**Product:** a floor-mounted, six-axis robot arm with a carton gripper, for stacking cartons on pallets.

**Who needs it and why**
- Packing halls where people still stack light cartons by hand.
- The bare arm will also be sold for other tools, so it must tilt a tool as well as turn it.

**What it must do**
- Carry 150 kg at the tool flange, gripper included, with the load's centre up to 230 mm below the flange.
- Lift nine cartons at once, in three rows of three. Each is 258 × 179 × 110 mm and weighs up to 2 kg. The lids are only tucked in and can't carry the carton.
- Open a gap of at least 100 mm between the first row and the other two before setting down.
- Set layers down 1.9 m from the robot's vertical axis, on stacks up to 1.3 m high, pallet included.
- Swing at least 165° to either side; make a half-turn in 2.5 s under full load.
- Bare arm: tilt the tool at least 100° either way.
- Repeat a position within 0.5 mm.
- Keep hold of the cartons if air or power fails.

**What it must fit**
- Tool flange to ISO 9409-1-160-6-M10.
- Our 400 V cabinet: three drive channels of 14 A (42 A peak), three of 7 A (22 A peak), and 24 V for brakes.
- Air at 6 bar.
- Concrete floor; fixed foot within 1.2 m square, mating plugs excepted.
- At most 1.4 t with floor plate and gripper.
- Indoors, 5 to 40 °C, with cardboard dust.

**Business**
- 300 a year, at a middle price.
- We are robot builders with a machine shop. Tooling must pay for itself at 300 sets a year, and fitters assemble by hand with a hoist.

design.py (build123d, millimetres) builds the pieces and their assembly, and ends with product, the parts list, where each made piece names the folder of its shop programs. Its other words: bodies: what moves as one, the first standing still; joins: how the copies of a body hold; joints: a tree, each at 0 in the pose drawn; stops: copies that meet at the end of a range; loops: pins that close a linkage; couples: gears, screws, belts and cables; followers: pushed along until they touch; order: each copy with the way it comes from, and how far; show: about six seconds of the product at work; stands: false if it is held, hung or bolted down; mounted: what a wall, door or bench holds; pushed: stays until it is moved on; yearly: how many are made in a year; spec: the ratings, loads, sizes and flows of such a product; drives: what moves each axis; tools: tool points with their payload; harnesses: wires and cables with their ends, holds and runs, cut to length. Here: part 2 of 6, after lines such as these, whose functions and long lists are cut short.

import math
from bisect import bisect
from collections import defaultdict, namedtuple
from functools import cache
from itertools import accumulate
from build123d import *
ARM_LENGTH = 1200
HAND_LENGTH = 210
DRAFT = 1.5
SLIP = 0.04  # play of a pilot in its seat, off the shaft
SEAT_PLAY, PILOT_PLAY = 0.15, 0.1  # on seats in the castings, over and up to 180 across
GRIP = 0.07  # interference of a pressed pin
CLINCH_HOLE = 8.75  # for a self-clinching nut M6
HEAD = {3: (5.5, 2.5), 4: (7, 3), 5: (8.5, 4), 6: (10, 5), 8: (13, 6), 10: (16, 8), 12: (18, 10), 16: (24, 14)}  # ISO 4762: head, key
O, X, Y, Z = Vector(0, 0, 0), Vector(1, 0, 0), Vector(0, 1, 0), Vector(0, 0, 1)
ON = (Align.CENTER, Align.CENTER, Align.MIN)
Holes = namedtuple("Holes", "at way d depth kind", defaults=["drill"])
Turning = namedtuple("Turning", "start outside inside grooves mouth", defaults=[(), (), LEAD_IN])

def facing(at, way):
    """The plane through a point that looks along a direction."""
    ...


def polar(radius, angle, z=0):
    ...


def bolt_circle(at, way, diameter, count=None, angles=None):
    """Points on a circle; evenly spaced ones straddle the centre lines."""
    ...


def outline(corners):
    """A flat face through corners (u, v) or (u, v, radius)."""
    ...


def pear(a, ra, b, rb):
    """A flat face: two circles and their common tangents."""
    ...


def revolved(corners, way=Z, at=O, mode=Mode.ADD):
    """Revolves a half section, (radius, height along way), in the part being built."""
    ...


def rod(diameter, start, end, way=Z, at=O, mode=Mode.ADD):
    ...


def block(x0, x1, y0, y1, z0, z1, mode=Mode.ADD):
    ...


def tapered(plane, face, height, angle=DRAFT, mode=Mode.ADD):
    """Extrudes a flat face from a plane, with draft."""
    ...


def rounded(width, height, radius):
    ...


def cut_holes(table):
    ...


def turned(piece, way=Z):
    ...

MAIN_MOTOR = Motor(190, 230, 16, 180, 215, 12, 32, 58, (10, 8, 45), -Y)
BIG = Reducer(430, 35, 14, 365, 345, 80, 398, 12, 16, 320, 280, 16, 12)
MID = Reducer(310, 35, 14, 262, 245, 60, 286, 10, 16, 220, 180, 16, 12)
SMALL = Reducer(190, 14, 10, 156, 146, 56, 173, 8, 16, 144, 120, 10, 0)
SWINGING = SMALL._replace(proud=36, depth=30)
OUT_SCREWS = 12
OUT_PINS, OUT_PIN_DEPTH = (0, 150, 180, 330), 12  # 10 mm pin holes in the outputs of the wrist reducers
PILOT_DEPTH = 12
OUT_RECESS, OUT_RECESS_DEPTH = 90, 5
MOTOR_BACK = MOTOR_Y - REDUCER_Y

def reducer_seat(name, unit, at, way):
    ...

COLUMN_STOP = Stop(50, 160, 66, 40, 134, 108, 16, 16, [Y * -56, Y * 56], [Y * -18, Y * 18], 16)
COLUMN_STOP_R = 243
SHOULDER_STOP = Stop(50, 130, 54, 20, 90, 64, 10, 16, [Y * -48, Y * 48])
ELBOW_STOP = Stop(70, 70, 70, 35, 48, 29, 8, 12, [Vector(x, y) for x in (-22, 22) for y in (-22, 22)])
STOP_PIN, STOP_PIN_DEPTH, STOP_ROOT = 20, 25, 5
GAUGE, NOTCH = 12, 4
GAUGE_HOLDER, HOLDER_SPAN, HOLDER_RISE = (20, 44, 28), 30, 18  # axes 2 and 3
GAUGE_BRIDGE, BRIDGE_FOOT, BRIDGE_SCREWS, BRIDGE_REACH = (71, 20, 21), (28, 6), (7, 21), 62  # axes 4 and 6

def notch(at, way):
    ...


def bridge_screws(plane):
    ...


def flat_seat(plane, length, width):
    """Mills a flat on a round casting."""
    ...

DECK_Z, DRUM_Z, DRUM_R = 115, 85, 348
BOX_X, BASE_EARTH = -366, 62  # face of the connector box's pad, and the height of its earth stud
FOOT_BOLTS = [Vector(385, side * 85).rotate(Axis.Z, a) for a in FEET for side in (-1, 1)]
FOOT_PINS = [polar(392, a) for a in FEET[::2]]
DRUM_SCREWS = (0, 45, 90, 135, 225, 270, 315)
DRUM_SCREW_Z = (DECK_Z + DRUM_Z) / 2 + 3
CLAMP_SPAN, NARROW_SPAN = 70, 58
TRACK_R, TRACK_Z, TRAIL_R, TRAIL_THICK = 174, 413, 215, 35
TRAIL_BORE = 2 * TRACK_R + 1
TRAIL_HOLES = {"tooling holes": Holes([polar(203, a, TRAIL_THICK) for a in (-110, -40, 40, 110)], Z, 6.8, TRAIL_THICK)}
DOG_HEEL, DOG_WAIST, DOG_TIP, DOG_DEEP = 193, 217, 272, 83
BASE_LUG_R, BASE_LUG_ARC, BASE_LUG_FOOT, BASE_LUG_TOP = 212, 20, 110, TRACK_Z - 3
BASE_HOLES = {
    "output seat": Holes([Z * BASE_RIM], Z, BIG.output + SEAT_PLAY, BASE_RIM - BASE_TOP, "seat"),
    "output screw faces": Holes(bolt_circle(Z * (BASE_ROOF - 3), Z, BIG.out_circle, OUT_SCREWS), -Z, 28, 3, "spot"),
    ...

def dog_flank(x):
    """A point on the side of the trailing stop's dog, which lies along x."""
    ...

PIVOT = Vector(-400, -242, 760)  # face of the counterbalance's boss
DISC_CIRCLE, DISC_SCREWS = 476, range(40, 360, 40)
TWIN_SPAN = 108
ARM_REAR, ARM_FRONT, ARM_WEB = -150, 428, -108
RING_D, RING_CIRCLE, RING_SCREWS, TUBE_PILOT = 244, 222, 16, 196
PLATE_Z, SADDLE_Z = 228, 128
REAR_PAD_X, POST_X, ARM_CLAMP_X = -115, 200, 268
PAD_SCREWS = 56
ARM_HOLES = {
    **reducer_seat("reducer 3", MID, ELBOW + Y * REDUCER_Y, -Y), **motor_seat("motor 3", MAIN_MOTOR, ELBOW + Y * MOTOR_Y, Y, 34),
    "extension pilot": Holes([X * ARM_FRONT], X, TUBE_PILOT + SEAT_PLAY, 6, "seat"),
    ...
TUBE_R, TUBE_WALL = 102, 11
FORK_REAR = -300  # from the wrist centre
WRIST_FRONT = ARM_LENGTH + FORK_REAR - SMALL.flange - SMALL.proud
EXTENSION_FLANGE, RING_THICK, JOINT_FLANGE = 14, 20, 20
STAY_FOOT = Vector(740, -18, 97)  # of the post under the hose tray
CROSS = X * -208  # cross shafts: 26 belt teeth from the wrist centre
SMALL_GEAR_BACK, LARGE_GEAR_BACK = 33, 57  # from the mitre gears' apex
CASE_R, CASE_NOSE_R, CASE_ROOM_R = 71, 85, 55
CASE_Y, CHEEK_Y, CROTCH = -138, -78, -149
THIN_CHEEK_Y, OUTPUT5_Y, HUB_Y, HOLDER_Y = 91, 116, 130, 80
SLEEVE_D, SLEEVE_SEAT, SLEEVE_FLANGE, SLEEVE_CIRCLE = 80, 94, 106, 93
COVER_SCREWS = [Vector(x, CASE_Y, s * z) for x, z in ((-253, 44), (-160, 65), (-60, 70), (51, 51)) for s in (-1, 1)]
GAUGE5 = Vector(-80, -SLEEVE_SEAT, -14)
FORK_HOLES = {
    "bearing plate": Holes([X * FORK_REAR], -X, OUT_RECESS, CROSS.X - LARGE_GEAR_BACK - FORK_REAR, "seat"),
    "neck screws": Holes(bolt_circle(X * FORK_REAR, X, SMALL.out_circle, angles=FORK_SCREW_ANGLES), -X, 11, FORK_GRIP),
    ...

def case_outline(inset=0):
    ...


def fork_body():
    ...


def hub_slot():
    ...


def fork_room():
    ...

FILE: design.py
def make_fork():
    with BuildPart() as fork:
        add(fork_body())
        add(fork_room(), mode=Mode.SUBTRACT)
        add(hub_slot(), mode=Mode.SUBTRACT)
        cut_holes(FORK_HOLES)
    return fork.part


COVER_HIGH, COVER_WALL, COVER_SEAT = 31, 6, 14
COVER_HOLES = {"screw wells": Holes([p - Y * COVER_HIGH for p in COVER_SCREWS], -Y, 11, COVER_HIGH - COVER_SEAT, "spot"),
               "screws": Holes(COVER_SCREWS, Y, 6.6, COVER_SEAT)}


def cover_body():
    with BuildPart() as body:
        extrude(Plane.XZ.offset(-CASE_Y) * case_outline(), COVER_HIGH, taper=DRAFT)
        fillet(body.edges().group_by(Axis.Y)[0], 12)
    return body.part


def cover_room():
    with BuildPart() as room:
        extrude(Plane.XZ.offset(-CASE_Y) * pear((CROSS.X, 0), CASE_ROOM_R - 2, (0, 0), CASE_ROOM_R + 6), COVER_HIGH - COVER_WALL, taper=3)
        fillet(room.edges().group_by(Axis.Y)[0], 6)
    return room.part


def make_belt_cover():
    with BuildPart() as cover:
        add(cover_body())
        add(cover_room(), mode=Mode.SUBTRACT)
        cut_holes(COVER_HOLES)
    return cover.part


# ---------------------------------------------------------------- Swing housing (origin at the wrist centre)
FLANGE_THICK = 22
SWING_NOSE = HAND_LENGTH - FLANGE_THICK - SMALL.flange - SMALL.proud
SWING_RIGHT, SWING_LEFT = OUTPUT5_Y - SWINGING.flange - SWINGING.proud, -74
SWING_BARREL = [(0, SWING_LEFT), (62, SWING_LEFT), (64, -54, 5), (95.5, -44, 18), (97, 0), (95, SWING_RIGHT), (0, SWING_RIGHT)]
SWING_NECK = [(0, 30), (58, 30), (63, 90), (82, 101, 8), (83, 119, 8), (100, 130, 6), (100, SWING_NOSE), (0, SWING_NOSE)]
BEARINGS = {"6006": (30, 55, 13), "6206": (30, 62, 16), "NU206": (30, 62, 16), "6009": (45, 75, 16), "61914": (70, 100, 16)}
SEALS = {15: (21, 5), 30: (47, 7), 35: (47, 7), 70: (90, 10)}  # by their shaft: outside, width
# The swing housing's far side runs on the nose of the cheek's cartridge, with an oil seal inside its bearing
NOSE_D, SUPPORT_D, SUPPORT_WIDTH = BEARINGS["61914"]
SWING_SEAL_Y, SUPPORT_CORE = -47, 83
COLLAR_FLAT, COLLAR_FLATS = 94, (-25, 25, 155, 205)
SWING_PLUGS = [Vector(0, y, -94) for y in (-20, 24)]  # filler and drain
GAUGE6_SEAT = facing(Vector(SWING_NOSE - BRIDGE_FOOT[0] - 1, -99, 0), -Y)
SWING_HOLES = {
    **reducer_seat("reducer 5", SMALL, Y * SWING_RIGHT, Y), **reducer_seat("reducer 6", SMALL, X * SWING_NOSE, X),
    "reducer 5 face": Holes([Y * (SWING_RIGHT + SMALL.flange)], Y, SMALL.d + 3, SMALL.flange, "spot"),
    "support bearing": Holes([Y * SWING_LEFT], -Y, SUPPORT_D + PILOT_PLAY, SUPPORT_WIDTH, "seat"),
    "oil seal": Holes([Y * (SWING_LEFT + SUPPORT_WIDTH)], -Y, SEALS[NOSE_D][0], SWING_SEAL_Y - SWING_LEFT - SUPPORT_WIDTH, "seat"),
    "oil plug faces": Holes([p - Z * 3 for p in SWING_PLUGS], -Z, 16, 3, "spot"), "oil plugs": Holes(SWING_PLUGS, -Z, 10, 21, "tap through"),
    "gauge notch": notch(Vector(GAUGE5.X, -49, GAUGE5.Z), -Y), "gauge bridge screws": bridge_screws(GAUGE6_SEAT),
    "cartridge face": Holes([X * (SLEEVE_SEAT + 3)], X, SLEEVE_FLANGE + 2, 3, "spot"),
    "cartridge bore": Holes([X * SLEEVE_SEAT], X, SLEEVE_D, 54, "seat"),
    "cartridge screws": Holes(bolt_circle(X * SLEEVE_SEAT, X, SLEEVE_CIRCLE, 4), X, 5, 10, "tap")}


@cache
def swing_body():
    with BuildPart() as body:
        revolved(SWING_NECK, X)
        for angle in COLLAR_FLATS:
            way = Z.rotate(Axis.X, angle)
            split(bisect_by=facing(way * COLLAR_FLAT, way), keep=Keep.BOTTOM)
        revolved(SWING_BARREL, Y)
        fillet([e for e in body.edges().filter_by(GeomType.BSPLINE) if e.center().X < 110], 6)
    return body.part


@cache
def swing_room():
    behind = SWING_NOSE - SMALL.depth - 1.5
    with BuildPart() as room:
        revolved([(0, SWING_LEFT), (SUPPORT_CORE / 2, SWING_LEFT), (SUPPORT_CORE / 2, -43), (75, -34, 8), (75, SWING_RIGHT), (0, SWING_RIGHT)], Y)
        revolved([(0, 0), (36, 0), (36, SLEEVE_SEAT + 2), (55, SLEEVE_SEAT + 2), (56, behind - 2), (74.5, behind), (74.5, SWING_NOSE), (0, SWING_NOSE)], X)
    return room.part


def make_swing_housing():
    with BuildPart() as swing:
        add(swing_body())
        add(swing_room(), mode=Mode.SUBTRACT)
        flat_seat(GAUGE6_SEAT.shift_origin(GAUGE6_SEAT.origin + X * 12), 38, 40)
        cut_holes(SWING_HOLES)
    return swing.part


# ---------------------------------------------------------------- Wrist shafts and their holders (z from the mitre gears' apex)
TIGHT = 0.015  # seats of ball bearings
CUP_GRIP, JOURNAL = 0.018, -0.004  # drawn cup needle bearings: bores N6, journals h5; no hub is pressed on over a cup
CUP_PLAY = 0.025  # over the nominal size under the needles, once the cup is in its bore
CUP_WIDTH, HOLLOW_END = 14, 130
THRUST_STACK = (1, 2, 1)  # washer, needle cage, washer
KEY, KEY_DEPTH, KEY_GRIP = 5, 3, 0.02  # DIN 6885 in P9 seats, on the 15 mm shafts
Keyseat = namedtuple("Keyseat", "d z length")
SPLINE_MODULE, SPLINE_ANGLE, SPLINE_TEETH = 0.6, 25, {24: 38, 30: 48, 45: 73}  # involute splines on all larger seats, cut with a gear hob
SPLINE_TIP, SPLINE_ROOT = {d: d - SLIP for d in SPLINE_TEETH}, {d: d - 4.5 * SPLINE_MODULE for d in SPLINE_TEETH}
Splines = namedtuple("Splines", "d start end")
NEAR_BELT, FAR_BELT = 118, 144  # belt planes in the thick cheek
BELT_X = {4: -134, 5: -163}  # belt planes behind the elbow
# A cartridge's ball bearing locates its gear, and a roller bearing beside the pulleys takes the belts, which are set to 470 N a span (157 Hz plucked).
# They carry 1.3 and 3.2 kN, and the needle cup 1 kN: 43,000, 220,000 and 35,000 hours at a mean 450 rpm.
GEAR_SEAL, GEAR_BEARING, BELT_BEARING, CARTRIDGE_END = 43, 51, 87, 104
GEAR_BEARING_END, BELT_BEARING_END = GEAR_BEARING + BEARINGS["6006"][2], BELT_BEARING + BEARINGS["NU206"][2]
SHIELD_THICK = 0.5  # of the ring that keeps the roller bearing's grease
CUP_SEAT = CUP_WIDTH + SEALS[15][1] + 1  # a cup and an oil seal, in each bore that opens on the gears' oil
CORD, CORD_DEPTH, CORD_ROOM = 2.5, 2, 3.3  # O-rings that keep the oil round the mitre gears
SLEEVE_RING, HOLDER_RING, PLATE_RING = 86, 72, 80


def hob_relief(d, start, end):
    return d + 1, SPLINE_ROOT[d] - 0.1, start, end


def ring_groove(d, z):
    return d, d - 2 * CORD_DEPTH, z - CORD_ROOM / 2, z + CORD_ROOM / 2


# The sleeve's nose is hardened and ground for the seal and the bearing of axis 5, and has a cone that leads the lip on.
SLEEVE = Turning(42, [(NOSE_D + JOURNAL, 75), (SLEEVE_D - SLIP, SLEEVE_SEAT), (SLEEVE_FLANGE, CARTRIDGE_END)],
                 [(47, GEAR_BEARING), (55 - TIGHT, BELT_BEARING), (62 - TIGHT, CARTRIDGE_END)],
                 [(54.8, 58, GEAR_BEARING_END, GEAR_BEARING_END + 2.15), ring_groove(SLEEVE_D, SLEEVE_RING)])
NOSE_CONE = [(NOSE_D / 2 - 1.5, SLEEVE.start), (NOSE_D / 2 + 0.5, SLEEVE.start + 4)]
INNER_SPACER = Turning(0, [(36, BELT_BEARING - GEAR_BEARING_END)], [(30.2, BELT_BEARING - GEAR_BEARING_END)])
SMALL_HUB_END, HOB_ROOM = 41, 8
SMALL_GEAR_SPLINES, LARGE_GEAR_SPLINES = Splines(24, 20, SMALL_GEAR_BACK), Splines(30, 34, LARGE_GEAR_BACK - HOB_ROOM)
NEAR_SPLINES, FLANGE_SPLINES = Splines(30, CARTRIDGE_END + HOB_ROOM, HOLLOW_END), Splines(30, CARTRIDGE_END + HOB_ROOM, 140)
# Every land under an oil seal is hardened and plunge-ground.
HOLLOW_SHAFT = Turning(20, [(SPLINE_TIP[24], SMALL_HUB_END), (35, GEAR_BEARING), (30 + TIGHT, CARTRIDGE_END), (SPLINE_TIP[30], HOLLOW_END)],
                       [(16, HOLLOW_END - CUP_SEAT), (21 - CUP_GRIP, HOLLOW_END)],
                       [hob_relief(24, SMALL_GEAR_BACK, SMALL_HUB_END), hob_relief(30, CARTRIDGE_END, NEAR_SPLINES.start)])
FLANGE_SHAFT = Turning(20, [*HOLLOW_SHAFT.outside[:3], (SPLINE_TIP[30], FLANGE_SPLINES.end)], grooves=HOLLOW_SHAFT.grooves)
CROSS_SHAFT = Turning(-161, [(15 + JOURNAL, 34), (SPLINE_TIP[30], LARGE_GEAR_BACK - 2), (30 + TIGHT, 70)],
                      grooves=[(15, 14.3, -157.1, -156), hob_relief(30, LARGE_GEAR_SPLINES.end, LARGE_GEAR_BACK)])
FAR_KEY = Keyseat(15, -FAR_BELT, 18)
NECK_END = CROSS.X - FORK_REAR + OUT_RECESS_DEPTH
BEARING_PLATE = Turning(LARGE_GEAR_BACK, [(OUT_RECESS - SLIP, NECK_END)], [(55 - TIGHT, 70), (47, NECK_END)], [ring_groove(OUT_RECESS, PLATE_RING)])
BEARING_HOLDER = Turning(58, [(SLEEVE_D - SLIP, HOLDER_Y), (SLEEVE_FLANGE, 90)], [(55 - TIGHT, 70), (48, 82), (62, 90)], [ring_groove(SLEEVE_D, HOLDER_RING)])
HUB_THICK = 16
HUB_COVER = Turning(OUTPUT5_Y - 4, [(OUT_RECESS - SLIP, HUB_Y), (148, HUB_Y + HUB_THICK)])
# ISO 9409-1-160-6-M10
TOOL_CIRCLE, TOOL_RECESS = 160, 100
TOOL_FLANGE = Turning(-FLANGE_THICK - 4, [(OUT_RECESS - SLIP, -FLANGE_THICK), (200, 0)], [(60, -8), (TOOL_RECESS, 0)])
CLAMP_RING = Turning(0, [(RING_D, RING_THICK)], [(2 * TUBE_R + 2, RING_THICK)])


def sunk_screws(z, thick, circle, screw, count=None, angles=None):
    """Counterbored holes in a flange whose outer face lies at z."""
    at = bolt_circle(Z * z, Z, circle, count, angles)
    return {"screws": Holes(at, Z, screw * 1.1, thick), "counterbores": Holes(at, Z, {5: 10, 10: 17}[screw], screw + 0.5, "spot")}


SLEEVE_HOLES = sunk_screws(CARTRIDGE_END, 10, SLEEVE_CIRCLE, 5, 4)
HOLDER_HOLES = sunk_screws(90, 10, SLEEVE_CIRCLE, 5, 4)
HUB_HOLES = sunk_screws(HUB_Y + HUB_THICK, HUB_THICK, SMALL.out_circle, 10, OUT_SCREWS)
TOOL_PIN = polar(TOOL_CIRCLE / 2, 0)
TOOL_HOLES = {**sunk_screws(0, FLANGE_THICK, SMALL.out_circle, 10, OUT_SCREWS),
              "tool screws": Holes(bolt_circle(O, Z, TOOL_CIRCLE, 6), Z, 10, FLANGE_THICK, "tap through"),
              "dowel": Holes([TOOL_PIN], Z, 10, 10, "ream"), "gauge notch": notch(Vector(-100, 0, GAUGE6_SEAT.origin.X + BRIDGE_REACH - HAND_LENGTH), -X)}
RING_HOLES = {"screws": Holes(bolt_circle(Z * RING_THICK, Z, RING_CIRCLE, RING_SCREWS), Z, 11, RING_THICK)}

# The three drive shafts lie one in another; z is the arm's X.
APEX_X = ARM_LENGTH + CROSS.X
MIDDLE_END = BELT_X[5] - 12
MIDDLE_NOSE = SMALL_GEAR_BACK + sum(THRUST_STACK)
# Two bushes steady the central shaft in the middle one, and a third the middle shaft in the outer one. The three whirl together at 5,700 rpm or more, against their 3,000.
STEADY_X, MIDDLE_STEADY_X, MIDDLE_STEADY_LONG = (195, 565), 365, 30
HUB_LENGTH, JAW_GAP = 18.5, 18  # of the coupling of axis 6
COUPLING_X = MIDDLE_END - sum(THRUST_STACK) - 0.05
DRIVE_SPLINES = {4: [Splines(45, BELT_X[4] - 12, BELT_X[4] + 12), Splines(45, WRIST_FRONT - 58, 850)],
                 5: [Splines(30, MIDDLE_END, BELT_X[4] - 14 - HOB_ROOM), Splines(30, APEX_X - LARGE_GEAR_SPLINES.end, APEX_X - MIDDLE_NOSE)]}
DRIVE_RELIEFS = {n: [hob_relief(rear.d, z, z + HOB_ROOM) for z in (rear.end, front.start - HOB_ROOM)] for n, (rear, front) in DRIVE_SPLINES.items()}
DRIVE_SHAFTS = {4: Turning(BELT_X[4] - 12, [(45 + JOURNAL, ARM_WEB - 8), (45 + TIGHT, ARM_WEB + 16), (46, 800), (45 + JOURNAL, 850)],
                           [(37 - CUP_GRIP, BELT_X[4] + 8), (36.4, 850)], DRIVE_RELIEFS[4], mouth=0),
                5: Turning(MIDDLE_END, [(30 + JOURNAL, MIDDLE_STEADY_X + MIDDLE_STEADY_LONG + 10), (31, APEX_X - NECK_END - 4), (30 + TIGHT, APEX_X - LARGE_GEAR_BACK),
                                        (30 + JOURNAL, APEX_X - MIDDLE_NOSE)],
                           [(21 - CUP_GRIP, MIDDLE_END + CUP_WIDTH), (20.4, APEX_X - MIDDLE_NOSE - CUP_SEAT), (21 - CUP_GRIP, APEX_X - MIDDLE_NOSE)], DRIVE_RELIEFS[5], mouth=0),
                6: Turning(-198, [(15 + JOURNAL, APEX_X - 20)])}
CENTRAL_KEYS = [Keyseat(15, -188.5, 12), Keyseat(15, APEX_X - 26.9, 12)]


def spline_outline(d, play=0):
    """A splined shaft's section with a gap on +x, or with play its hub's; the flanks are straight"""
    root, tip = SPLINE_ROOT[d] / 2 + play, d / 2 + 0.05
    flank = [Vector(root, 0.25 * SPLINE_MODULE), Vector(tip, 1.44 * SPLINE_MODULE - play / 2)]
    gap = [Vector(p.X, -p.Y) for p in flank[::-1]] + flank
    return outline([tuple(p.rotate(Axis.Z, k * 360 / SPLINE_TEETH[d]))[:2] for k in range(SPLINE_TEETH[d]) for p in gap])


def keyseat_plane(seat):
    return Plane(origin=(seat.d / 2 - KEY_DEPTH, 0, seat.z), x_dir=Z, z_dir=X)


def turned_piece(turning, holes=None, keys=(), splines=()):
    with BuildPart() as piece:
        turned(turning)
        cut_holes(holes or {})
        for seat in keys:
            with BuildSketch(keyseat_plane(seat)):
                SlotOverall(seat.length, KEY - KEY_GRIP)
            extrude(amount=KEY, mode=Mode.SUBTRACT)
        for d, start, end in splines:
            with BuildSketch(Plane.XY.offset(start)):
                Circle(d / 2 + 1)
                add(spline_outline(d), mode=Mode.SUBTRACT)
            extrude(amount=end - start, mode=Mode.SUBTRACT)
    return piece.part


def make_cartridge_sleeve():
    with BuildPart() as sleeve:
        turned(SLEEVE)
        revolved([*NOSE_CONE, (NOSE_CONE[1][0], SLEEVE.start)], mode=Mode.SUBTRACT)
        cut_holes(SLEEVE_HOLES)
    return sleeve.part


def make_inner_spacer():
    return turned_piece(INNER_SPACER)


def make_hollow_shaft():
    return turned_piece(HOLLOW_SHAFT, splines=[SMALL_GEAR_SPLINES, NEAR_SPLINES])


def make_flange_shaft():
    return turned_piece(FLANGE_SHAFT, splines=[SMALL_GEAR_SPLINES, FLANGE_SPLINES])


def make_cross_shaft():
    return turned_piece(CROSS_SHAFT, keys=[FAR_KEY], splines=[LARGE_GEAR_SPLINES])


def make_outer_drive_shaft():
    return turned_piece(DRIVE_SHAFTS[4], splines=DRIVE_SPLINES[4])


def make_middle_drive_shaft():
    return turned_piece(DRIVE_SHAFTS[5], splines=DRIVE_SPLINES[5])


def make_central_drive_shaft():
    return turned_piece(DRIVE_SHAFTS[6], keys=CENTRAL_KEYS)


def make_bearing_plate():
    return turned_piece(BEARING_PLATE)


def make_bearing_holder():
    return turned_piece(BEARING_HOLDER, HOLDER_HOLES)


def make_hub_cover():
    return turned_piece(HUB_COVER, HUB_HOLES)


def make_tool_flange():
    return turned_piece(TOOL_FLANGE, TOOL_HOLES)


def make_clamp_ring():
    return turned_piece(CLAMP_RING, RING_HOLES)


# ---------------------------------------------------------------- Counterbalance (z from its rear pivot toward the link arm)
# Oil on the rod's side pulls against nitrogen at 55 bar. Filled to 65 bar with the link upright, it reaches 115 bar and 27 kN with the link flat.
EYE_BORE, EYE_WIDTH, EYE_REACH, EYE_THREAD, EYE_DEPTH = 32, 32, 80, 27, 37  # ISO 6982
BALANCER_Y = PIVOT.Y - 20.1
BALANCER_PIN = Turning(-54, [(45 + GRIP, 0), (52, 4), (EYE_BORE - SLIP, 42)], grooves=[(EYE_BORE, 30.3, 36.2, 37.8)])
BARREL_BORE, BARREL_D, BARREL_ENDS = 63, 75, (100, 444)
BARREL_SPIGOT, BARREL_RING = 73, 437
EYE_STUD = 34
BALANCER_BARREL = Turning(BARREL_ENDS[0], [(BARREL_D, 428), (BARREL_SPIGOT - SLIP, BARREL_ENDS[1])], [(BARREL_BORE, BARREL_ENDS[1])], [ring_groove(BARREL_SPIGOT, BARREL_RING)])
BALANCER_CAP = Turning(EYE_REACH - EYE_STUD, [(EYE_THREAD, EYE_REACH), (128, 104)], grooves=[(EYE_THREAD, EYE_THREAD - 3, EYE_REACH - 4, EYE_REACH)])
ROD_LENGTH = 370
PISTON_ROD = Turning(-28, [(24, 0), (32, ROD_LENGTH), (EYE_THREAD, ROD_LENGTH + EYE_STUD)],
                     grooves=[(24, 21, -4, 0), (EYE_THREAD, EYE_THREAD - 3, ROD_LENGTH, ROD_LENGTH + 4)])
ROD_FLATS, ROD_FLATS_Z = (27, 12), ROD_LENGTH - 8  # for a spanner: across, long
# The piston's thread is blind, so that no oil passes it; it has a seal and a guide ring, and two holes for a pin spanner.
PISTON = Turning(-46, [(BARREL_BORE - 0.6, 0)], grooves=[(BARREL_BORE, 53, -16, -8), (BARREL_BORE, 60, -38, -28)])
PISTON_HOLES = {"rod": Holes([O], Z, 24, 32, "tap through"), "tap drill": Holes([O], Z, 22, 37, "spot"),
                "spanner holes": Holes([Vector(s * 20, 0, PISTON.start) for s in (-1, 1)], -Z, 6, 6, "blind")}
ROD_PITCH = 2
TIE_CIRCLE = 100
HEAD_Z, HEAD_SIZE = 430, (320, 100, 55)
HEAD_FRONT = HEAD_Z + HEAD_SIZE[2]
# The gland has its flange on z = 0, an open pocket for the rod seal, which the head closes, and grooves for the guide ring and the wiper.
GLAND_D, GLAND_HALF, GLAND_RING, GLAND_CIRCLE = 56, 18, -7, 72
GLAND_GROOVES = {"Rod guide ring": (32.4, 35, -5, 5), "Rod wiper": (32.4, 40, 11, 15.5)}
ROD_GLAND = Turning(-GLAND_HALF + 0.5, [(GLAND_D - SLIP, 0), (88, GLAND_HALF)], [(40, -11.5), (32.4, GLAND_HALF)], [ring_groove(GLAND_D, GLAND_RING), *GLAND_GROOVES.values()])
GLAND_HOLES = {"screws": Holes(bolt_circle(Z * GLAND_HALF, Z, GLAND_CIRCLE, 4), Z, 9, GLAND_HALF)}
ACCUMULATOR_OFFSET, HEAD_TILT = 132, 30
CAP_HOLES = {"tie rods": Holes(bolt_circle(Z * 104, Z, TIE_CIRCLE, 4), Z, 13, 104 - EYE_REACH),
             "barrel seat": Holes([Z * 104], Z, BARREL_D + 0.2, 104 - BARREL_ENDS[0], "seat"),
             "vent": Holes([Vector(27, 0, BARREL_ENDS[0])], Z, 6, BARREL_ENDS[0] - EYE_REACH, "tap through")}
FILL_PORT = Vector(-70, 0, HEAD_FRONT)
GALLERY = [Vector(s * HEAD_SIZE[0] / 2, 0, HEAD_Z + 27) for s in (-1, 1)]
HEAD_HOLES = {
    "barrel seat": Holes([Z * HEAD_Z], -Z, BARREL_SPIGOT, BARREL_ENDS[1] - HEAD_Z, "seat"),
    "oil chamber": Holes([Z * HEAD_Z], -Z, 42, 34, "spot"), "rod way": Holes([Z * HEAD_Z], -Z, 35, 40, "spot"),
    "gland seat": Holes([Z * HEAD_FRONT], Z, GLAND_D, GLAND_HALF, "seat"),
    "gland screws": Holes(bolt_circle(Z * HEAD_FRONT, Z, GLAND_CIRCLE, 4), Z, 8, 16, "tap"),
    "tie rods": Holes(bolt_circle(Z * HEAD_Z, Z, TIE_CIRCLE, 4), -Z, 12, 24, "tap"),
    "accumulator ports": Holes([Vector(s * ACCUMULATOR_OFFSET, 0, HEAD_Z) for s in (-1, 1)], -Z, 18, 20, "tap"),
    "fill port": Holes([FILL_PORT], Z, 18, 22, "tap"),
    **{f"gallery {k}": Holes([at], X * s, 12, HEAD_SIZE[0] / 2 - 20) for k, (at, s) in enumerate(zip(GALLERY, (-1, 1)), 1)},
    **{f"gallery thread {k}": Holes([at], X * s, 18, 15, "tap") for k, (at, s) in enumerate(zip(GALLERY, (-1, 1)), 1)}}


def make_balancer_pin():
    return turned_piece(BALANCER_PIN)


def make_balancer_barrel():
    return turned_piece(BALANCER_BARREL)


def make_balancer_cap():
    return turned_piece(BALANCER_CAP, CAP_HOLES)


def make_piston_rod():
    with BuildPart() as ram:
        turned(PISTON_ROD)
        for way in (X, -X):
            flat_seat(facing(way * ROD_FLATS[0] / 2 + Z * ROD_FLATS_Z, way), 40, ROD_FLATS[1])
    return ram.part


def make_piston():
    return turned_piece(PISTON, PISTON_HOLES)


def make_rod_gland():
    return turned_piece(ROD_GLAND, GLAND_HOLES)


def make_balancer_head():
    with BuildPart() as head:
        with Locations(Z * HEAD_Z):
            Box(*HEAD_SIZE, align=ON)
        cut_holes(HEAD_HOLES)
    return head.part


# ---------------------------------------------------------------- Stop blocks, trailing stop and gauge holders
def stop_side(stop, side):
    """The plane of the post's face on one side, from under the buffer's centre; x runs up it."""
    return Plane(origin=Y * side * stop.post / 2, x_dir=Z, z_dir=Y.rotate(Axis.Z, side * stop.toe) * side)


def stop_holes(stop):
    seats, sides = [p + Z * stop.foot for p in stop.screws], [stop_side(stop, s) for s in (-1, 1)]
    holes = {"screws": Holes(seats, Z, stop.screw + 1.5, stop.foot), "pin": Holes(stop.pins, -Z, STOP_PIN + 0.02, STOP_PIN_DEPTH + 1, "ream"),
             **{f"buffer {k}": Holes([side.origin + Z * stop.buffer_z], side.z_dir, stop.stud, stop.stud + 5, "tap") for k, side in enumerate(sides, 1)}}
    if stop is ELBOW_STOP:
        holes["counterbores"] = Holes([p + Z * stop.height for p in stop.screws], Z, 20, stop.height - stop.foot, "spot")
    if stop is COLUMN_STOP:
        mouth = Vector(stop.width / 2, 0, stop.buffer_z)
        holes |= {"gauge face": Holes([mouth], X, 20, 10, "spot"), "gauge": Holes([mouth - X * 10], X, GAUGE, stop.width - 10, "tap through")}
    return holes


def stop_block(stop):
    with BuildPart() as piece:
        Box(stop.width, stop.length, stop.height, align=ON)
        if stop.post < stop.length:
            ledge = outline([(stop.foot, 0, STOP_ROOT), (stop.height, 0), (stop.height, stop.length), (stop.foot, stop.length)])
            for side in (stop_side(stop, s) for s in (-1, 1)):
                extrude(Plane(origin=side.origin, x_dir=Z, z_dir=-side.y_dir) * ledge, stop.width, both=True, mode=Mode.SUBTRACT)
        cut_holes(stop_holes(stop))
    return piece.part


def make_column_stop():
    return stop_block(COLUMN_STOP)


def make_shoulder_stop():
    return stop_block(SHOULDER_STOP)


def make_elbow_stop():
    return stop_block(ELBOW_STOP)


def trailing_body():
    grow = (TRACK_Z + TRAIL_THICK - BASE_LUG_TOP) * math.tan(math.radians(DRAFT))
    flank, top = [dog_flank(x) + Y * grow for x in (DOG_HEEL, DOG_WAIST, DOG_TIP)], facing(Z * TRAIL_THICK, -Z)
    with BuildPart() as body:
        tapered(top, Face(Wire.make_circle(TRAIL_R)), TRAIL_THICK)
        tapered(top, outline([(-p.X, p.Y) for p in flank] + [(-p.X, -p.Y) for p in flank[::-1]]), DOG_DEEP)
    return body.part


def make_trailing_stop():
    with BuildPart() as stop:
        add(trailing_body())
        rod(TRAIL_BORE, 0, TRAIL_THICK, mode=Mode.SUBTRACT)
        cut_holes(TRAIL_HOLES)
    return stop.part


GAUGE_HOLDER_HOLES = {"screws": Holes([Vector(0, s * HOLDER_SPAN / 2, GAUGE_HOLDER[2]) for s in (-1, 1)], Z, 6.6, GAUGE_HOLDER[2]),
                      "counterbores": Holes([Vector(0, s * HOLDER_SPAN / 2, GAUGE_HOLDER[2]) for s in (-1, 1)], Z, 11, 14, "spot"),
                      "gauge": Holes([Vector(GAUGE_HOLDER[0] / 2, 0, HOLDER_RISE)], X, GAUGE, GAUGE_HOLDER[0], "tap through")}
GAUGE_BRIDGE_HOLES = {"screws": Holes([Vector(x, 0, GAUGE_BRIDGE[2]) for x in BRIDGE_SCREWS], Z, 6.6, GAUGE_BRIDGE[2]),
                      "counterbores": Holes([Vector(x, 0, GAUGE_BRIDGE[2]) for x in BRIDGE_SCREWS], Z, 11, 6.5, "spot"),
                      "gauge": Holes([Vector(BRIDGE_REACH, 0, GAUGE_BRIDGE[2])], Z, GAUGE, GAUGE_BRIDGE[2] - BRIDGE_FOOT[1], "tap through")}


def make_gauge_holder():
    with BuildPart() as holder:
        Box(*GAUGE_HOLDER, align=ON)
        cut_holes(GAUGE_HOLDER_HOLES)
    return holder.part


def make_gauge_bridge():
    length, width, high = GAUGE_BRIDGE
    with BuildPart() as bridge:
        block(0, length, -width / 2, width / 2, 0, high)
        block(BRIDGE_FOOT[0], length, -width, width, 0, BRIDGE_FOOT[1], Mode.SUBTRACT)
        cut_holes(GAUGE_BRIDGE_HOLES)
    return bridge.part


# ---------------------------------------------------------------- Plate and sheet
def pierce(d, *points):
    with Locations(*points):
        Cylinder(d / 2, 60, mode=Mode.SUBTRACT)


def fold(a, b, height, thick):
    """Bends a flange up along the edge a to b of a sheet that lies to the left of it; the inner radius is one thickness."""
    a, b = Vector(a), Vector(b)
    along = (b - a).normalized()
    side = Plane(origin=a, x_dir=along.cross(Z), z_dir=-along)
    corner = outline([(-1, 0), (2 * thick, 0, 2 * thick), (2 * thick, height), (thick, height), (thick, thick, thick), (-1, thick)])
    extrude(side * corner, (b - a).length, dir=along)


FLOOR_SIZE, FLOOR_THICK = (900, 950), 25
FLOOR_HOLES = {"foot bolts": Holes([p + Z * FLOOR_THICK for p in FOOT_BOLTS], Z, 24, FLOOR_THICK, "tap through"),
               "foot pins": Holes([p + Z * FLOOR_THICK for p in FOOT_PINS], Z, 20.1, FLOOR_THICK, "ream through"),
               "anchors": Holes([Vector(sx * 400, sy * 425, FLOOR_THICK) for sx in (-1, 1) for sy in (-1, 1)], Z, 22, FLOOR_THICK)}


def make_floor_plate():
    with BuildPart() as plate:
        extrude(rounded(*FLOOR_SIZE, 6), FLOOR_THICK)
        cut_holes(FLOOR_HOLES)
    return plate.part


# The drum is open at its seam and has slots, so that it wraps the cast step whatever its size
DRUM_THICK, DRUM_TOP, DRUM_SEAM, DRUM_GAP, DRUM_SLOT = 2, 490, 110, 2, (17, 7)
DRUM_INSIDE = DRUM_R + 0.2
DRUM_OUTSIDE = DRUM_INSIDE + DRUM_THICK
DRUM_WINDOW_Z, DRUM_WINDOW_HIGH, DRUM_WINDOW_ANGLE = 179, 84, 22
# A hatch behind opens on the harness loop and its deck clamp; axis 1 turns the other clamps, the stop and the plugs of reducer 1 to it
HATCH_ANGLE, HATCH_SILL, HATCH_LAP, HATCH_LOW = 84, 175, 5, 158
HATCH_SCREWS = [(DRUM_SEAM + s * (HATCH_ANGLE + HATCH_LAP) / 2, z) for s in (-1, 1) for z in (190, 325, 460)]
# The harness loop glides on a plastic liner, bonded into the drum between window and hatch
LINER_THICK, LINER_MIDDLE, LINER_ARC, LINER_LOW, LINER_TOP = 6, 311, 224, DECK_Z + 2, DRUM_TOP - 3
LINER_INSIDE = DRUM_INSIDE - LINER_THICK - 0.1


def shell(radius, low, high, middle, arc, thick=DRUM_THICK, mode=Mode.ADD):
    with BuildSketch(Plane.XZ.rotated((0, 0, middle - arc / 2)), mode=Mode.PRIVATE) as wall:
        with Locations((radius, low)):
            Rectangle(thick, high - low, align=Align.MIN)
    revolve(wall.sketch, Axis.Z, arc, mode=mode)


def drum_slot(angle, z):
    with BuildSketch(Plane(origin=polar(DRUM_R - 2, angle, z), x_dir=polar(1, angle + 90), z_dir=polar(1, angle)), mode=Mode.PRIVATE) as slot:
        SlotOverall(*DRUM_SLOT)
    extrude(slot.sketch, 10, mode=Mode.SUBTRACT)

def make_cable_drum():
    with BuildPart() as drum:
        shell(DRUM_INSIDE, DRUM_Z, DRUM_TOP, DRUM_SEAM + 180, 360 - DRUM_GAP)
        shell(DRUM_R - 5, DRUM_WINDOW_Z - DRUM_WINDOW_HIGH / 2, DRUM_WINDOW_Z + DRUM_WINDOW_HIGH / 2, 180, DRUM_WINDOW_ANGLE, 10, Mode.SUBTRACT)
        shell(DRUM_R - 5, HATCH_SILL, DRUM_TOP, DRUM_SEAM, HATCH_ANGLE, 10, Mode.SUBTRACT)
        for angle in DRUM_SCREWS:
            drum_slot(angle, DRUM_SCREW_Z)
        for angle, z in HATCH_SCREWS:
            rod(CLINCH_HOLE, DRUM_R - 2, DRUM_R + 5, polar(1, angle), Z * z, Mode.SUBTRACT)
    return drum.part


def make_drum_liner():
    with BuildPart() as liner:
        shell(LINER_INSIDE, LINER_LOW, LINER_TOP, LINER_MIDDLE, LINER_ARC, LINER_THICK)
    return liner.part


def make_drum_hatch():
    with BuildPart() as hatch:
        shell(DRUM_OUTSIDE, HATCH_LOW, DRUM_TOP, DRUM_SEAM, HATCH_ANGLE + 2 * HATCH_LAP)
        for angle, z in HATCH_SCREWS:
            drum_slot(angle, z)
    return hatch.part


DISC_D, DISC_THICK = 850, 4
DISC_RUN, DISC_CLAMPS, DISC_OUTLETS = 300, {"disc": 100, "outlet": 200}, (145, 232)  # the harness under the disc
COLUMN_CLAMP, DISC_SLOT = Vector(60, -350), (150, 76)


def make_disc_cover():
    with BuildPart() as disc:
        with BuildSketch():
            Circle(DISC_D / 2)
            Circle(BIG.d / 2 + 4, mode=Mode.SUBTRACT)
            with Locations(X * (COLUMN_STOP_R - 10)):  # clear of the stop
                RectangleRounded(COLUMN_STOP.width + 24, COLUMN_STOP.length + 4, 3, mode=Mode.SUBTRACT)
            for angle in DISC_OUTLETS:
                with PolarLocations(DISC_RUN, 1, angle):
                    SlotOverall(*DISC_SLOT, rotation=90, mode=Mode.SUBTRACT)
        extrude(amount=DISC_THICK)
        pierce(6.6, *bolt_circle(O, Z, DISC_CIRCLE, angles=DISC_SCREWS), *[polar(DISC_RUN + s * CLAMP_SPAN / 2, a) for s in (-1, 1) for a in DISC_CLAMPS.values()])
        pierce(6.6, *[COLUMN_CLAMP + Y * s * TWIN_SPAN / 2 for s in (-1, 1)])
    return disc.part


# The connector box has x across, y up and z out from the base
# It is a closed casting with a gasket under its plate and a sealed transit for the harness
BOX_SIZE, BOX_MIDDLE, BOX_DEEP = (296, 284), Vector(0, 167), 190
BOX_RIM, BOX_WALL, BOX_FLOOR, GASKET_THICK, LID_THICK = 20, 7, 8, 2, 2
BOX_CORNERS = {0: 14, BOX_RIM - BOX_WALL: 17, BOX_RIM: 10}  # radii of the rim, the wall and the room, by their inset
BOX_SCREWS = [BOX_MIDDLE + Vector(sx * (BOX_SIZE[0] / 2 - 8 - 3 * abs(sy)), sy * (BOX_SIZE[1] / 2 - 8 - 3 * abs(sx))) for sx in (-1, 0, 1) for sy in (-1, 0, 1) if sx or sy]
BOX_MOUTH, BOX_DRAFT = Plane(origin=BOX_MIDDLE * 2 + Z * BOX_DEEP, x_dir=X, z_dir=-Z), 1.1
TRANSIT = 63
BOX_HOLES = {"plate screws": Holes([p + Z * BOX_DEEP for p in BOX_SCREWS], Z, 6, 12, "tap through"),
             "base screws": Holes([Vector(0, BASE_EARTH), *[Vector(p.Y, p.Z) for p in BASE_HOLES["box screws"].at]], -Z, 9, BOX_FLOOR),
             "transit": Holes([Y * DRUM_WINDOW_Z], -Z, TRANSIT + 0.5, BOX_FLOOR + 1, "spot")}
BOARD_SIZE, BOARD_AT = (170, 100), Vector(0, 113)
BOARD_HOLES = [Vector(x, y) for x in (-80, 0, 80) for y in (-45, 45)]
MOTOR_SOCKET, DATA_SOCKET, TOOL_SOCKET, AIR_INLET = Vector(0, 213), Vector(-95, 213), Vector(80, 256), Vector(30, 256)
PLATE_EARTH = Vector(106, 150)
SOCKET_SCREWS = [Vector(sx * 65, sy * 16) for sx in (-1, 1) for sy in (-1, 1)]  # housing size 24 B
MODULE_PITCH = 14.7
DATA_THREAD = 16  # of the M12 data socket, which the M23 tool cable does not fit
EARTH_BAR, EARTH_BAR_SIZE, EARTH_WAYS = Vector(-50, 264), (116, 12, 9), [X * 11 * (k - 3.5) for k in range(8)]
EARTH_BAR_THREADS = Holes([X * s * 52 for s in (-1, 1)], -Z, 4, EARTH_BAR_SIZE[2])


def box_outline(inset):
    return Pos(BOX_MIDDLE) * rounded(BOX_SIZE[0] - 2 * inset, BOX_SIZE[1] - 2 * inset, BOX_CORNERS[inset])


def box_body():
    with BuildPart() as body:
        tapered(BOX_MOUTH, box_outline(0), 12, 2 * DRAFT)
        tapered(BOX_MOUTH, box_outline(BOX_RIM - BOX_WALL), BOX_DEEP, BOX_DRAFT)
        fillet(body.faces().filter_by(Plane.XY).sort_by(Axis.Z)[1].inner_wires()[0].edges(), 2)
        fillet(body.edges().group_by(Axis.Z)[0], 8)
    return body.part


def box_room():
    with BuildPart() as room:
        tapered(BOX_MOUTH, box_outline(BOX_RIM), BOX_DEEP - BOX_FLOOR, BOX_DRAFT)
        fillet(room.edges().group_by(Axis.Z)[0], 2)
    return room.part


def make_connector_box():
    with BuildPart() as box:
        add(box_body())
        add(box_room(), mode=Mode.SUBTRACT)
        cut_holes(BOX_HOLES)
    return box.part


def make_box_gasket():
    return flat_piece(box_outline(0) - box_outline(BOX_RIM), GASKET_THICK, (6.6, BOX_SCREWS))


def make_connector_plate():
    with BuildPart() as lid:
        with BuildSketch():
            add(box_outline(0))
            with Locations(MOTOR_SOCKET):
                RectangleRounded(116, 36, 2, mode=Mode.SUBTRACT)
        extrude(amount=LID_THICK)
        pierce(20.3, TOOL_SOCKET, AIR_INLET)
        pierce(DATA_THREAD + 0.3, DATA_SOCKET)
        pierce(6.6, *BOX_SCREWS)
        pierce(8.4, PLATE_EARTH)
        pierce(4.5, *[MOTOR_SOCKET + p for p in SOCKET_SCREWS], *[EARTH_BAR + p for p in EARTH_BAR_THREADS.at])
        pierce(3.4, *[BOARD_AT + p for p in BOARD_HOLES])
    return lid.part


def make_resolver_board():
    with BuildPart() as board:
        Box(*BOARD_SIZE, 1.6, align=ON)
        pierce(3.2, *BOARD_HOLES)
    return board.part


# The valve plate keeps the arm's x and y; the hose tray has its own, with x along it.
PLATE_THICK, TRAY_THICK = 3, 2
JUNCTION_AT, JUNCTION_SIZE = Vector(-60, 38), (195, 170, 80)
JUNCTION_SCREWS = [Vector(sx * 84, sy * 60) for sx in (-1, 1) for sy in (-1, 1)]
MANIFOLD_AT, VALVE_PITCH, MANIFOLD_LIFT = Vector(172, 22), 30, 10
MANIFOLD_SCREWS = [X * s * 58 for s in (-1, 1)]
COLLAR_AT, COLLAR_SKEW = Vector(-318, -25), 74
PLATE_CLAMP = Vector(80, 78)
TRAY_AT, TRAY_SKEW, TRAY_LENGTH = Vector(310, 17), -7.5, 485
TRAY_EDGES, TRAY_HIGH = ([(-66, -36), (TRAY_LENGTH + 20, -36)], [(TRAY_LENGTH + 20, 36), (-66, 76)]), 22
TRAY_SCREWS = [Vector(x, y) for x in (-55, -34) for y in (-22, 45)]
TRAY_CLAMPS = {"tray": 0, "tray joint": TRAY_LENGTH - 28, "tray end": TRAY_LENGTH}  # the last one grips the thinner hose that swings
POSTS = [Vector(POST_X, s * PAD_SCREWS / 2) for s in (-1, 1)]
POST = Turning(0, [(18, PLATE_Z - SADDLE_Z)], [(9, PLATE_Z - SADDLE_Z)])
STAY_LENGTH = PLATE_Z + PLATE_THICK - STAY_FOOT.Z
STAY = Turning(0, [(18, STAY_LENGTH)], [(9, STAY_LENGTH)])


def on_tray(point):
    return TRAY_AT + point.rotate(Axis.Z, TRAY_SKEW)


def make_valve_plate():
    with BuildPart() as plate:
        extrude(outline([(-366, -36, 8), (-292, -52, 12), (-170, -52), (285, -42, 8), (295, 70, 20), (270, 122, 20), (-170, 128, 20), (-358, 2, 8)]), PLATE_THICK)
        pierce(9, *POSTS, *[(p.X, p.Y) for p in ARM_HOLES["plate screws"].at])
        pierce(6.6, *map(on_tray, TRAY_SCREWS), *[p for s in (-1, 1) for p in (COLLAR_AT + polar(s * NARROW_SPAN / 2, COLLAR_SKEW + 90), PLATE_CLAMP + Y * s * CLAMP_SPAN / 2)])
        pierce(5.5, *[JUNCTION_AT + p for p in JUNCTION_SCREWS], *[MANIFOLD_AT + p for p in MANIFOLD_SCREWS])
    return plate.part


def make_hose_tray():
    with BuildPart() as tray:
        extrude(outline(TRAY_EDGES[0] + TRAY_EDGES[1]), TRAY_THICK)
        for a, b in TRAY_EDGES:
            fold(a, b, TRAY_HIGH, TRAY_THICK)
        pierce(6.6, *TRAY_SCREWS, *[(x, s * NARROW_SPAN / 2) for x in TRAY_CLAMPS.values() for s in (-1, 1)])
        pierce(10, (Vector(STAY_FOOT.X, STAY_FOOT.Y) - TRAY_AT).rotate(Axis.Z, -TRAY_SKEW))
    return tray.part


def make_plate_post():
    return turned_piece(POST)


def make_tray_stay():
    return turned_piece(STAY)


# ---------------------------------------------------------------- Gripper (origin on the tool flange, z up, rows along x)
TUBE, TUBE_GAUGE = 40, 2
ADAPTER_HIGH, ADAPTER_FOOT, ADAPTER_CIRCLE = 58, 14, 218
ADAPTER = Turning(-ADAPTER_HIGH, [(238, ADAPTER_FOOT - ADAPTER_HIGH), (186, 0), (TOOL_RECESS - SLIP, 6)], [(130, -12), (80, 6)])
ADAPTER_HOLES = {"screws": Holes(bolt_circle(O, Z, TOOL_CIRCLE, 6), Z, 11, -ADAPTER.start), "dowel": Holes([TOOL_PIN], Z, 10.05, 12, "ream"),
                 "plate screws": Holes(bolt_circle(Z * (ADAPTER.start + ADAPTER_FOOT), Z, ADAPTER_CIRCLE, 8), Z, 11, ADAPTER_FOOT),
                 "counterbores": Holes(bolt_circle(Z * ADAPTER.start, Z, TOOL_CIRCLE, 6), -Z, 18, ADAPTER_HIGH - 24, "spot")}
TOP_PLATE = (240, 260, 12)
TOP_PLATE_HOLES = {"adapter screws": Holes(bolt_circle(Z * TOP_PLATE[2], Z, ADAPTER_CIRCLE, 8), Z, 10, TOP_PLATE[2], "tap through")}
FRAME_TOP = ADAPTER.start - TOP_PLATE[2]
FRAME_Z = FRAME_TOP - TUBE / 2
FRAME_X, FRAME_Y, BEAM_X, GUIDE_X, GUIDE_Z = 320, 290, 115, 250, -91
OUTRIGGER_START, OUTRIGGER_END, END_BAR = TOP_PLATE[1] / 2 + 4, 526, (-80, 130)
ROW_Z, ROWS = -138, (-230, -43, 137)
CARTON, CARTON_TOP, CARTON_END = (258, 179, 110), -200, 392
FACING = (120, 60, 5)
ROW_BAR = (CARTON_END - 3 * CARTON[0] - FACING[2], 380)
CLAMP_Z = CARTON_TOP - CARTON[2] / 2
LEVER_PIVOT, LEVER_EAR, LEVER_ANCHOR = Vector(415, 0, -180), Vector(475, 0, -195), Vector(362, 0, -55)
LEVER_THICK, BRACKET_THICK, PAD_THICK, TOP_PAD = 10, 4, 6, (220, 130, 4)
ROW_CYLINDER, ROW_STROKE, ROW_SCREWS = Vector(175, OUTRIGGER_END - 8, -35), 125, 46.5
GUIDE_SCREWS = [Vector(sx * 20, sy * 35) for sx in (-1, 1) for sy in (-1, 1)]
LEVER_SPACER = Turning(0, [(18, 14.7)], [(10.2, 14.7)])
HOSE_FOOT, HOSE_OVERHANG = Vector(BEAM_X - 20, -172, FRAME_TOP), -16
HOSE_POST, HOSE_RISE, HOSE_SLOPE = Vector(-FRAME_X, 11, FRAME_TOP), 56, 50
SENSOR_AT, SENSOR_TOP = Vector(-FRAME_X + 45, -152, FRAME_TOP), 24
GUIDE_ROD = Turning(-FRAME_Y - TUBE / 2, [(20, FRAME_Y + TUBE / 2)])
GUIDE_HOLES = {f"end {k}": Holes([Z * s * GUIDE_ROD.start], Z * -s, 8, 24, "tap") for k, s in ((1, 1), (2, -1))}
FRAME_BAR_HOLES = {"guide rods": Holes([Vector(s * GUIDE_X, TUBE / 2, GUIDE_Z - FRAME_Z) for s in (-1, 1)], Y, 20.05, TUBE, "ream through")}


def make_gripper_adapter():
    return turned_piece(ADAPTER, ADAPTER_HOLES)


def square_tube(length, holes=None):
    with BuildPart() as tube:
        with BuildSketch(Plane.YZ):
            RectangleRounded(TUBE, TUBE, 2 * TUBE_GAUGE)
            RectangleRounded(TUBE - 2 * TUBE_GAUGE, TUBE - 2 * TUBE_GAUGE, TUBE_GAUGE, mode=Mode.SUBTRACT)
        extrude(amount=length / 2, both=True)
        cut_holes(holes or {})
    return tube.part


def make_frame_bar():
    return square_tube(2 * FRAME_X + TUBE, FRAME_BAR_HOLES)


def make_frame_beam():
    return square_tube(2 * FRAME_Y - TUBE)


def make_outrigger():
    return square_tube(OUTRIGGER_END - OUTRIGGER_START)


def make_end_bar():
    return square_tube(END_BAR[1] - END_BAR[0])


def make_row_bar():
    return square_tube(ROW_BAR[1] - ROW_BAR[0])


def make_pad_post():
    return square_tube(ROW_Z - TUBE / 2 - CARTON_TOP - TOP_PAD[2])


def flat_piece(face, thick, *holes):
    with BuildPart() as plate:
        extrude(face, thick)
        for d, points in holes:
            pierce(d, *points)
    return plate.part


def make_top_plate():
    with BuildPart() as plate:
        extrude(rounded(*TOP_PLATE[:2], 30), TOP_PLATE[2])
        pierce(110, O)
        cut_holes(TOP_PLATE_HOLES)
    return plate.part


def make_outrigger_cap():
    return flat_piece(rounded(TUBE, TUBE, 2 * TUBE_GAUGE), OUTRIGGER_START - TOP_PLATE[1] / 2)


def make_top_pad():
    return flat_piece(rounded(*TOP_PAD[:2], 15), TOP_PAD[2])


def make_packer():
    return flat_piece(rounded(56, 56, 3), FRAME_Z - ROW_Z - TUBE)


def make_saddle():
    return flat_piece(rounded(60, ROWS[2] - ROWS[1] + 24, 4), PAD_THICK, (6.6, GUIDE_SCREWS))


def make_end_plate():
    top, low = ROW_Z - CLAMP_Z + 25, -FACING[1] / 2 - 2
    return flat_piece(outline([(-62, low, 4), (62, low, 4), (62, -low, 4), (26, top - 50, 10), (26, top, 4), (-26, top, 4), (-26, top - 50, 10), (-62, -low, 4)]), PAD_THICK)


def make_clamp_bar():
    return flat_piece(rounded(FACING[0] + 4, FACING[1] + 4, 4), PAD_THICK)


def make_rubber_facing():
    return flat_piece(rounded(*FACING[:2], 4), FACING[2])


def make_drive_lug():
    low, seat, top = ROW_Z - 12, ROW_CYLINDER.Z - 8.5, ROW_CYLINDER.Z + 22
    return flat_piece(outline([(-25, low, 3), (25, low, 3), (25, top, 12), (8.5, top, 2), (8.5, seat, 8), (-8.5, seat, 8), (-8.5, top, 2), (-25, top, 12)]), LEVER_THICK)


def make_cylinder_plate():
    return flat_piece(outline([(-95, -33, 4), (34, -33, 4), (34, 33, 4), (-40, 33, 4), (-95, 0, 4)]), 8, (9, bolt_circle(O, Z, ROW_SCREWS * math.sqrt(2), 4)))


def make_hose_foot():
    return flat_piece(rounded(64, 76, 4), PAD_THICK, (6.6, [(HOSE_OVERHANG, s * NARROW_SPAN / 2) for s in (-1, 1)]))


def make_hose_post():
    edge = [(-16, 0), (16, 0), (38, 24, 6), (38, HOSE_RISE + 34, 8), (-38, HOSE_RISE + 34, 30), (-38, 24, 6)]
    return flat_piece(outline(edge), PAD_THICK, (6.6, [Y * HOSE_RISE + polar(s * NARROW_SPAN / 2, 90 - HOSE_SLOPE) for s in (-1, 1)]))


def make_sensor_tab():
    return flat_piece(Pos(-20, 0) * rounded(80, 36, 4), BRACKET_THICK, (18.5, [O]))


BRACKET_HOLES = {"pivots": Holes([Vector(p.X, p.Z, BRACKET_THICK) for p in (LEVER_PIVOT, LEVER_ANCHOR)], Z, 10.3, BRACKET_THICK)}
LEVER_HOLES = {"pivots": Holes([Vector(p.X, p.Z, LEVER_THICK) for p in (O, LEVER_EAR - LEVER_PIVOT)], Z, 10.05, LEVER_THICK, "ream through")}


def make_lever_bracket():
    with BuildPart() as bracket:
        extrude(outline([(348, -41, 12), (348, -150, 4), (402, -195, 12), (430, -195, 12), (430, -168, 12), (380, -122, 20), (376, -41, 12)]), BRACKET_THICK)
        cut_holes(BRACKET_HOLES)
    return bracket.part


def make_hanging_lever():
    """It presses its row with 240 N. Its tail leans out, and stays outside the layer below even at the end of the cylinder's stroke."""
    with BuildPart() as lever:
        extrude(outline([(-12, 16, 11), (-12, -110, 6), (0, -128, 10), (15, -226, 5), (31, -226, 5), (19, -110, 20), (12, -30, 8), (40, -23, 10), (71, -28, 9), (71, -6, 9)]), LEVER_THICK)
        cut_holes(LEVER_HOLES)
    return lever.part


def make_lever_spacer():
    return turned_piece(LEVER_SPACER)


def make_guide_rod():
    return turned_piece(GUIDE_ROD, GUIDE_HOLES)


# ---------------------------------------------------------------- Bought: servo motors (flange face on z = 0, shaft up)
def ring(bore, d, start, end):
    with BuildPart() as piece:
        rod(d, start, end)
        rod(bore, start, end, mode=Mode.SUBTRACT)
    return piece.part


def hexagon(across, start, end, mode=Mode.ADD):
    extrude(Plane.XY.offset(start) * outline([tuple(polar(across / math.sqrt(3), 60 * k))[:2] for k in range(6)]), end - start, mode=mode)


def motor_sockets(motor):
    """Mouths of the power and the resolver socket: angled on the main motors, straight on the others."""
    return [Vector(motor.side / 2 + 22, 26 * motor.mouth.Y, z - motor.length) for z in (70, 28)]


def motor_housing(motor):
    half, neck = motor.side / 2, motor.circle / 2 / math.sqrt(2) - HEAD[motor.screw][0] / 2 - 1.5
    with BuildPart() as housing:
        extrude(rounded(motor.side, motor.side, half / 5), -motor.flange)
        with BuildSketch():
            Rectangle(motor.side - 4, motor.side - 4)
            with GridLocations(2 * (neck + half), 2 * (neck + half), 2, 2):
                RectangleRounded(motor.side, motor.side, motor.screw + 1, mode=Mode.SUBTRACT)
            RegularPolygon((neck + half - 8) / math.sqrt(2), 4, major_radius=False, mode=Mode.INTERSECT)
        extrude(amount=45 - motor.length)
        tapered(facing(Z * (45 - motor.length), -Z), rounded(motor.side - 14, motor.side - 14, half * 0.55), 45, 6)
        fillet(housing.edges().group_by(Axis.Z)[0], 8)
        rod(motor.spigot - SLIP, 0, 4)
        for mouth in motor_sockets(motor):
            block(half - 16, mouth.X + 13 - 27 * motor.mouth.X, -13, 13, mouth.Z - 14, mouth.Z + 14)
            rod(23, -15, 0, motor.mouth, mouth)
        rod(motor.side * 0.78, 8 - motor.length, -22, mode=Mode.SUBTRACT)
        rod(motor.shaft + 0.1, -22, 4, mode=Mode.SUBTRACT)
        revolved([(motor.shaft / 2 + 0.05, 36 - motor.length), (half * 0.79, 36 - motor.length), (half * 0.79, 48 - motor.length), (motor.shaft / 2 + 0.05, 48 - motor.length)])
        cut_holes({"screws": Holes(bolt_circle(O, Z, motor.circle, 4), Z, motor.screw * 1.125, motor.flange)})
    return housing.part


def motor_rotor(motor):
    width, high, length = motor.key
    with BuildPart() as rotor:
        turned(Turning(12 - motor.length, [(motor.shaft, 90 - motor.length), (motor.side / 2 - 2, -34), (motor.shaft, motor.reach)]))
        with BuildSketch(Plane(origin=(motor.shaft / 2 + 3 - high, 0, motor.reach - 3 - length / 2), x_dir=Z, z_dir=X)):
            SlotOverall(length, width)
        extrude(amount=high)
    return rotor.part


def motor_stator(motor):
    return ring(motor.side / 2, motor.side * 0.78, 82 - motor.length, -26)


def motor_brake(motor):
    return ring(motor.shaft + 0.4, motor.side * 0.7, 48 - motor.length, 78 - motor.length)


def motor_resolver(motor):
    return ring(motor.shaft + 0.6, motor.shaft + 32, 16 - motor.length, 36 - motor.length)


# ---------------------------------------------------------------- Bought: cycloidal reducers
def output_face(unit):
    return unit.flange + unit.proud


def race_radius(unit):
    return (unit.output + min(unit.proud, unit.flange - 4)) / 2


def grease_ports(unit):
    """Fresh grease is pumped in at one until it comes clean from the other."""
    return [Holes([polar(unit.d / 2 - 1, a, unit.flange / 2)], polar(1, a), 8, 9) for a in (45, 225)]


def reducer_case(unit):
    r, race = unit.output / 2, race_radius(unit)
    boss = [(37, -unit.depth), (37, -unit.depth - unit.boss)] if unit.boss else []
    with BuildPart() as case:
        revolved([(r + 0.3, unit.flange), (unit.d / 2, unit.flange, 1), (unit.d / 2, 0), ((unit.pilot - SLIP) / 2, 0), ((unit.pilot - SLIP) / 2, -3),
                  (unit.pilot / 2 - 2.4, -3), (unit.pilot / 2 - 2.4, -7), ((unit.pilot - SLIP) / 2, -7), ((unit.pilot - SLIP) / 2, 2 - PILOT_DEPTH),
                  (unit.pilot / 2 - 1, 1 - PILOT_DEPTH), (unit.body / 2, 1 - PILOT_DEPTH), (unit.body / 2, -unit.depth), *boss,
                  (29.05, -unit.depth - unit.boss), (29.05, 5 - unit.depth), (r - 5.7, 5 - unit.depth), (r - 5.7, 1.95), (race + 0.05, 1.95),
                  (race + 0.05, unit.flange - 3.95), (r + 0.3, unit.flange - 3.95)])
        cut_holes({"screws": Holes(bolt_circle(Z * unit.flange, Z, unit.circle, unit.count), Z, unit.screw + 1, unit.flange)})
        for port in grease_ports(unit):
            cut_holes({"face": Holes([port.at[0] + port.way], port.way, 13, 1), "thread": port, "duct": port._replace(d=4, depth=unit.d / 2 - race)})
    return case.part


def output_threads(unit):
    return Holes(bolt_circle(Z * output_face(unit), Z, unit.out_circle, OUT_SCREWS), Z, unit.out_screw, 2 * unit.out_screw, "tap")


def reducer_output(unit):
    r, race, top = unit.output / 2 - SLIP / 2, race_radius(unit), output_face(unit)
    with BuildPart() as output:
        revolved([(30, 6 - unit.depth), (r - 6, 6 - unit.depth), (r - 6, 2), (race, 2), (race, unit.flange - 4), (r, unit.flange - 4), (r, top - 1), (r - 1, top),
                  (OUT_RECESS / 2, top), (OUT_RECESS / 2, top - OUT_RECESS_DEPTH), (30, top - OUT_RECESS_DEPTH)])
        rod(67, 0, 6, mode=Mode.SUBTRACT)
        if unit in (BIG, MID):
            rod(62, top - 15, top - OUT_RECESS_DEPTH)
        else:
            cut_holes({"pins": Holes(bolt_circle(Z * top, Z, unit.out_circle, angles=OUT_PINS), Z, 10.02, OUT_PIN_DEPTH + 1)})
        cut_holes({"screws": output_threads(unit)})
    return output.part


def keyed_bore(d, start, end, width=KEY, rise=KEY - KEY_DEPTH):
    rod(d, start, end, mode=Mode.SUBTRACT)
    block(0, d / 2 + rise + 0.3, -width / 2 - 0.01, width / 2 + 0.01, start, end, Mode.SUBTRACT)


def splined_bore(d, start, end, low, high, plain=None):
    """A hub's bore from start to end: splined from low to high, and a plain pilot beyond."""
    for z0, z1 in ((start, low), (high, end)):
        if z1 > z0:
            rod(plain or d + SLIP, z0, z1, mode=Mode.SUBTRACT)
    extrude(Plane.XY.offset(low) * spline_outline(d, 0.1), high - low, mode=Mode.SUBTRACT)


def reducer_input_gear():
    socket = MAIN_MOTOR.reach + 2 - MOTOR_BACK
    with BuildPart() as gear:
        turned(Turning(8 - MOTOR_BACK, [(50, socket + 8), (30, -86), (58, 0.05), (66, 5.95), (58, 20)]))
        keyed_bore(MAIN_MOTOR.shaft + 0.02, -MOTOR_BACK, socket, MAIN_MOTOR.key[0], 3)
    return gear.part


def reducer_eccentric(unit, bore, splined):
    top = output_face(unit) - 2 * OUT_RECESS_DEPTH
    with BuildPart() as shaft:
        rod(58, -unit.depth, top)
        rod(66, 0.05, 5.95)
        splined_bore(bore, -unit.depth, top, -unit.depth, splined - unit.depth, bore)
    return shaft.part


def o_ring(unit):
    with BuildPart() as seal:
        with Locations(Z * -5):
            Torus(unit.pilot / 2 - 1.1, 1.5)
    return seal.part


# ---------------------------------------------------------------- Bought: mitre gears, belts, pulleys, bearings
MODULE, BACKLASH = 2, 0.16
BELT_PITCH, BELT_WIDTH, BELT_LAND, BELT_BACK, BELT_TOOTH = 8, 20, 0.69, 1.5, 3.2  # HTD 8M
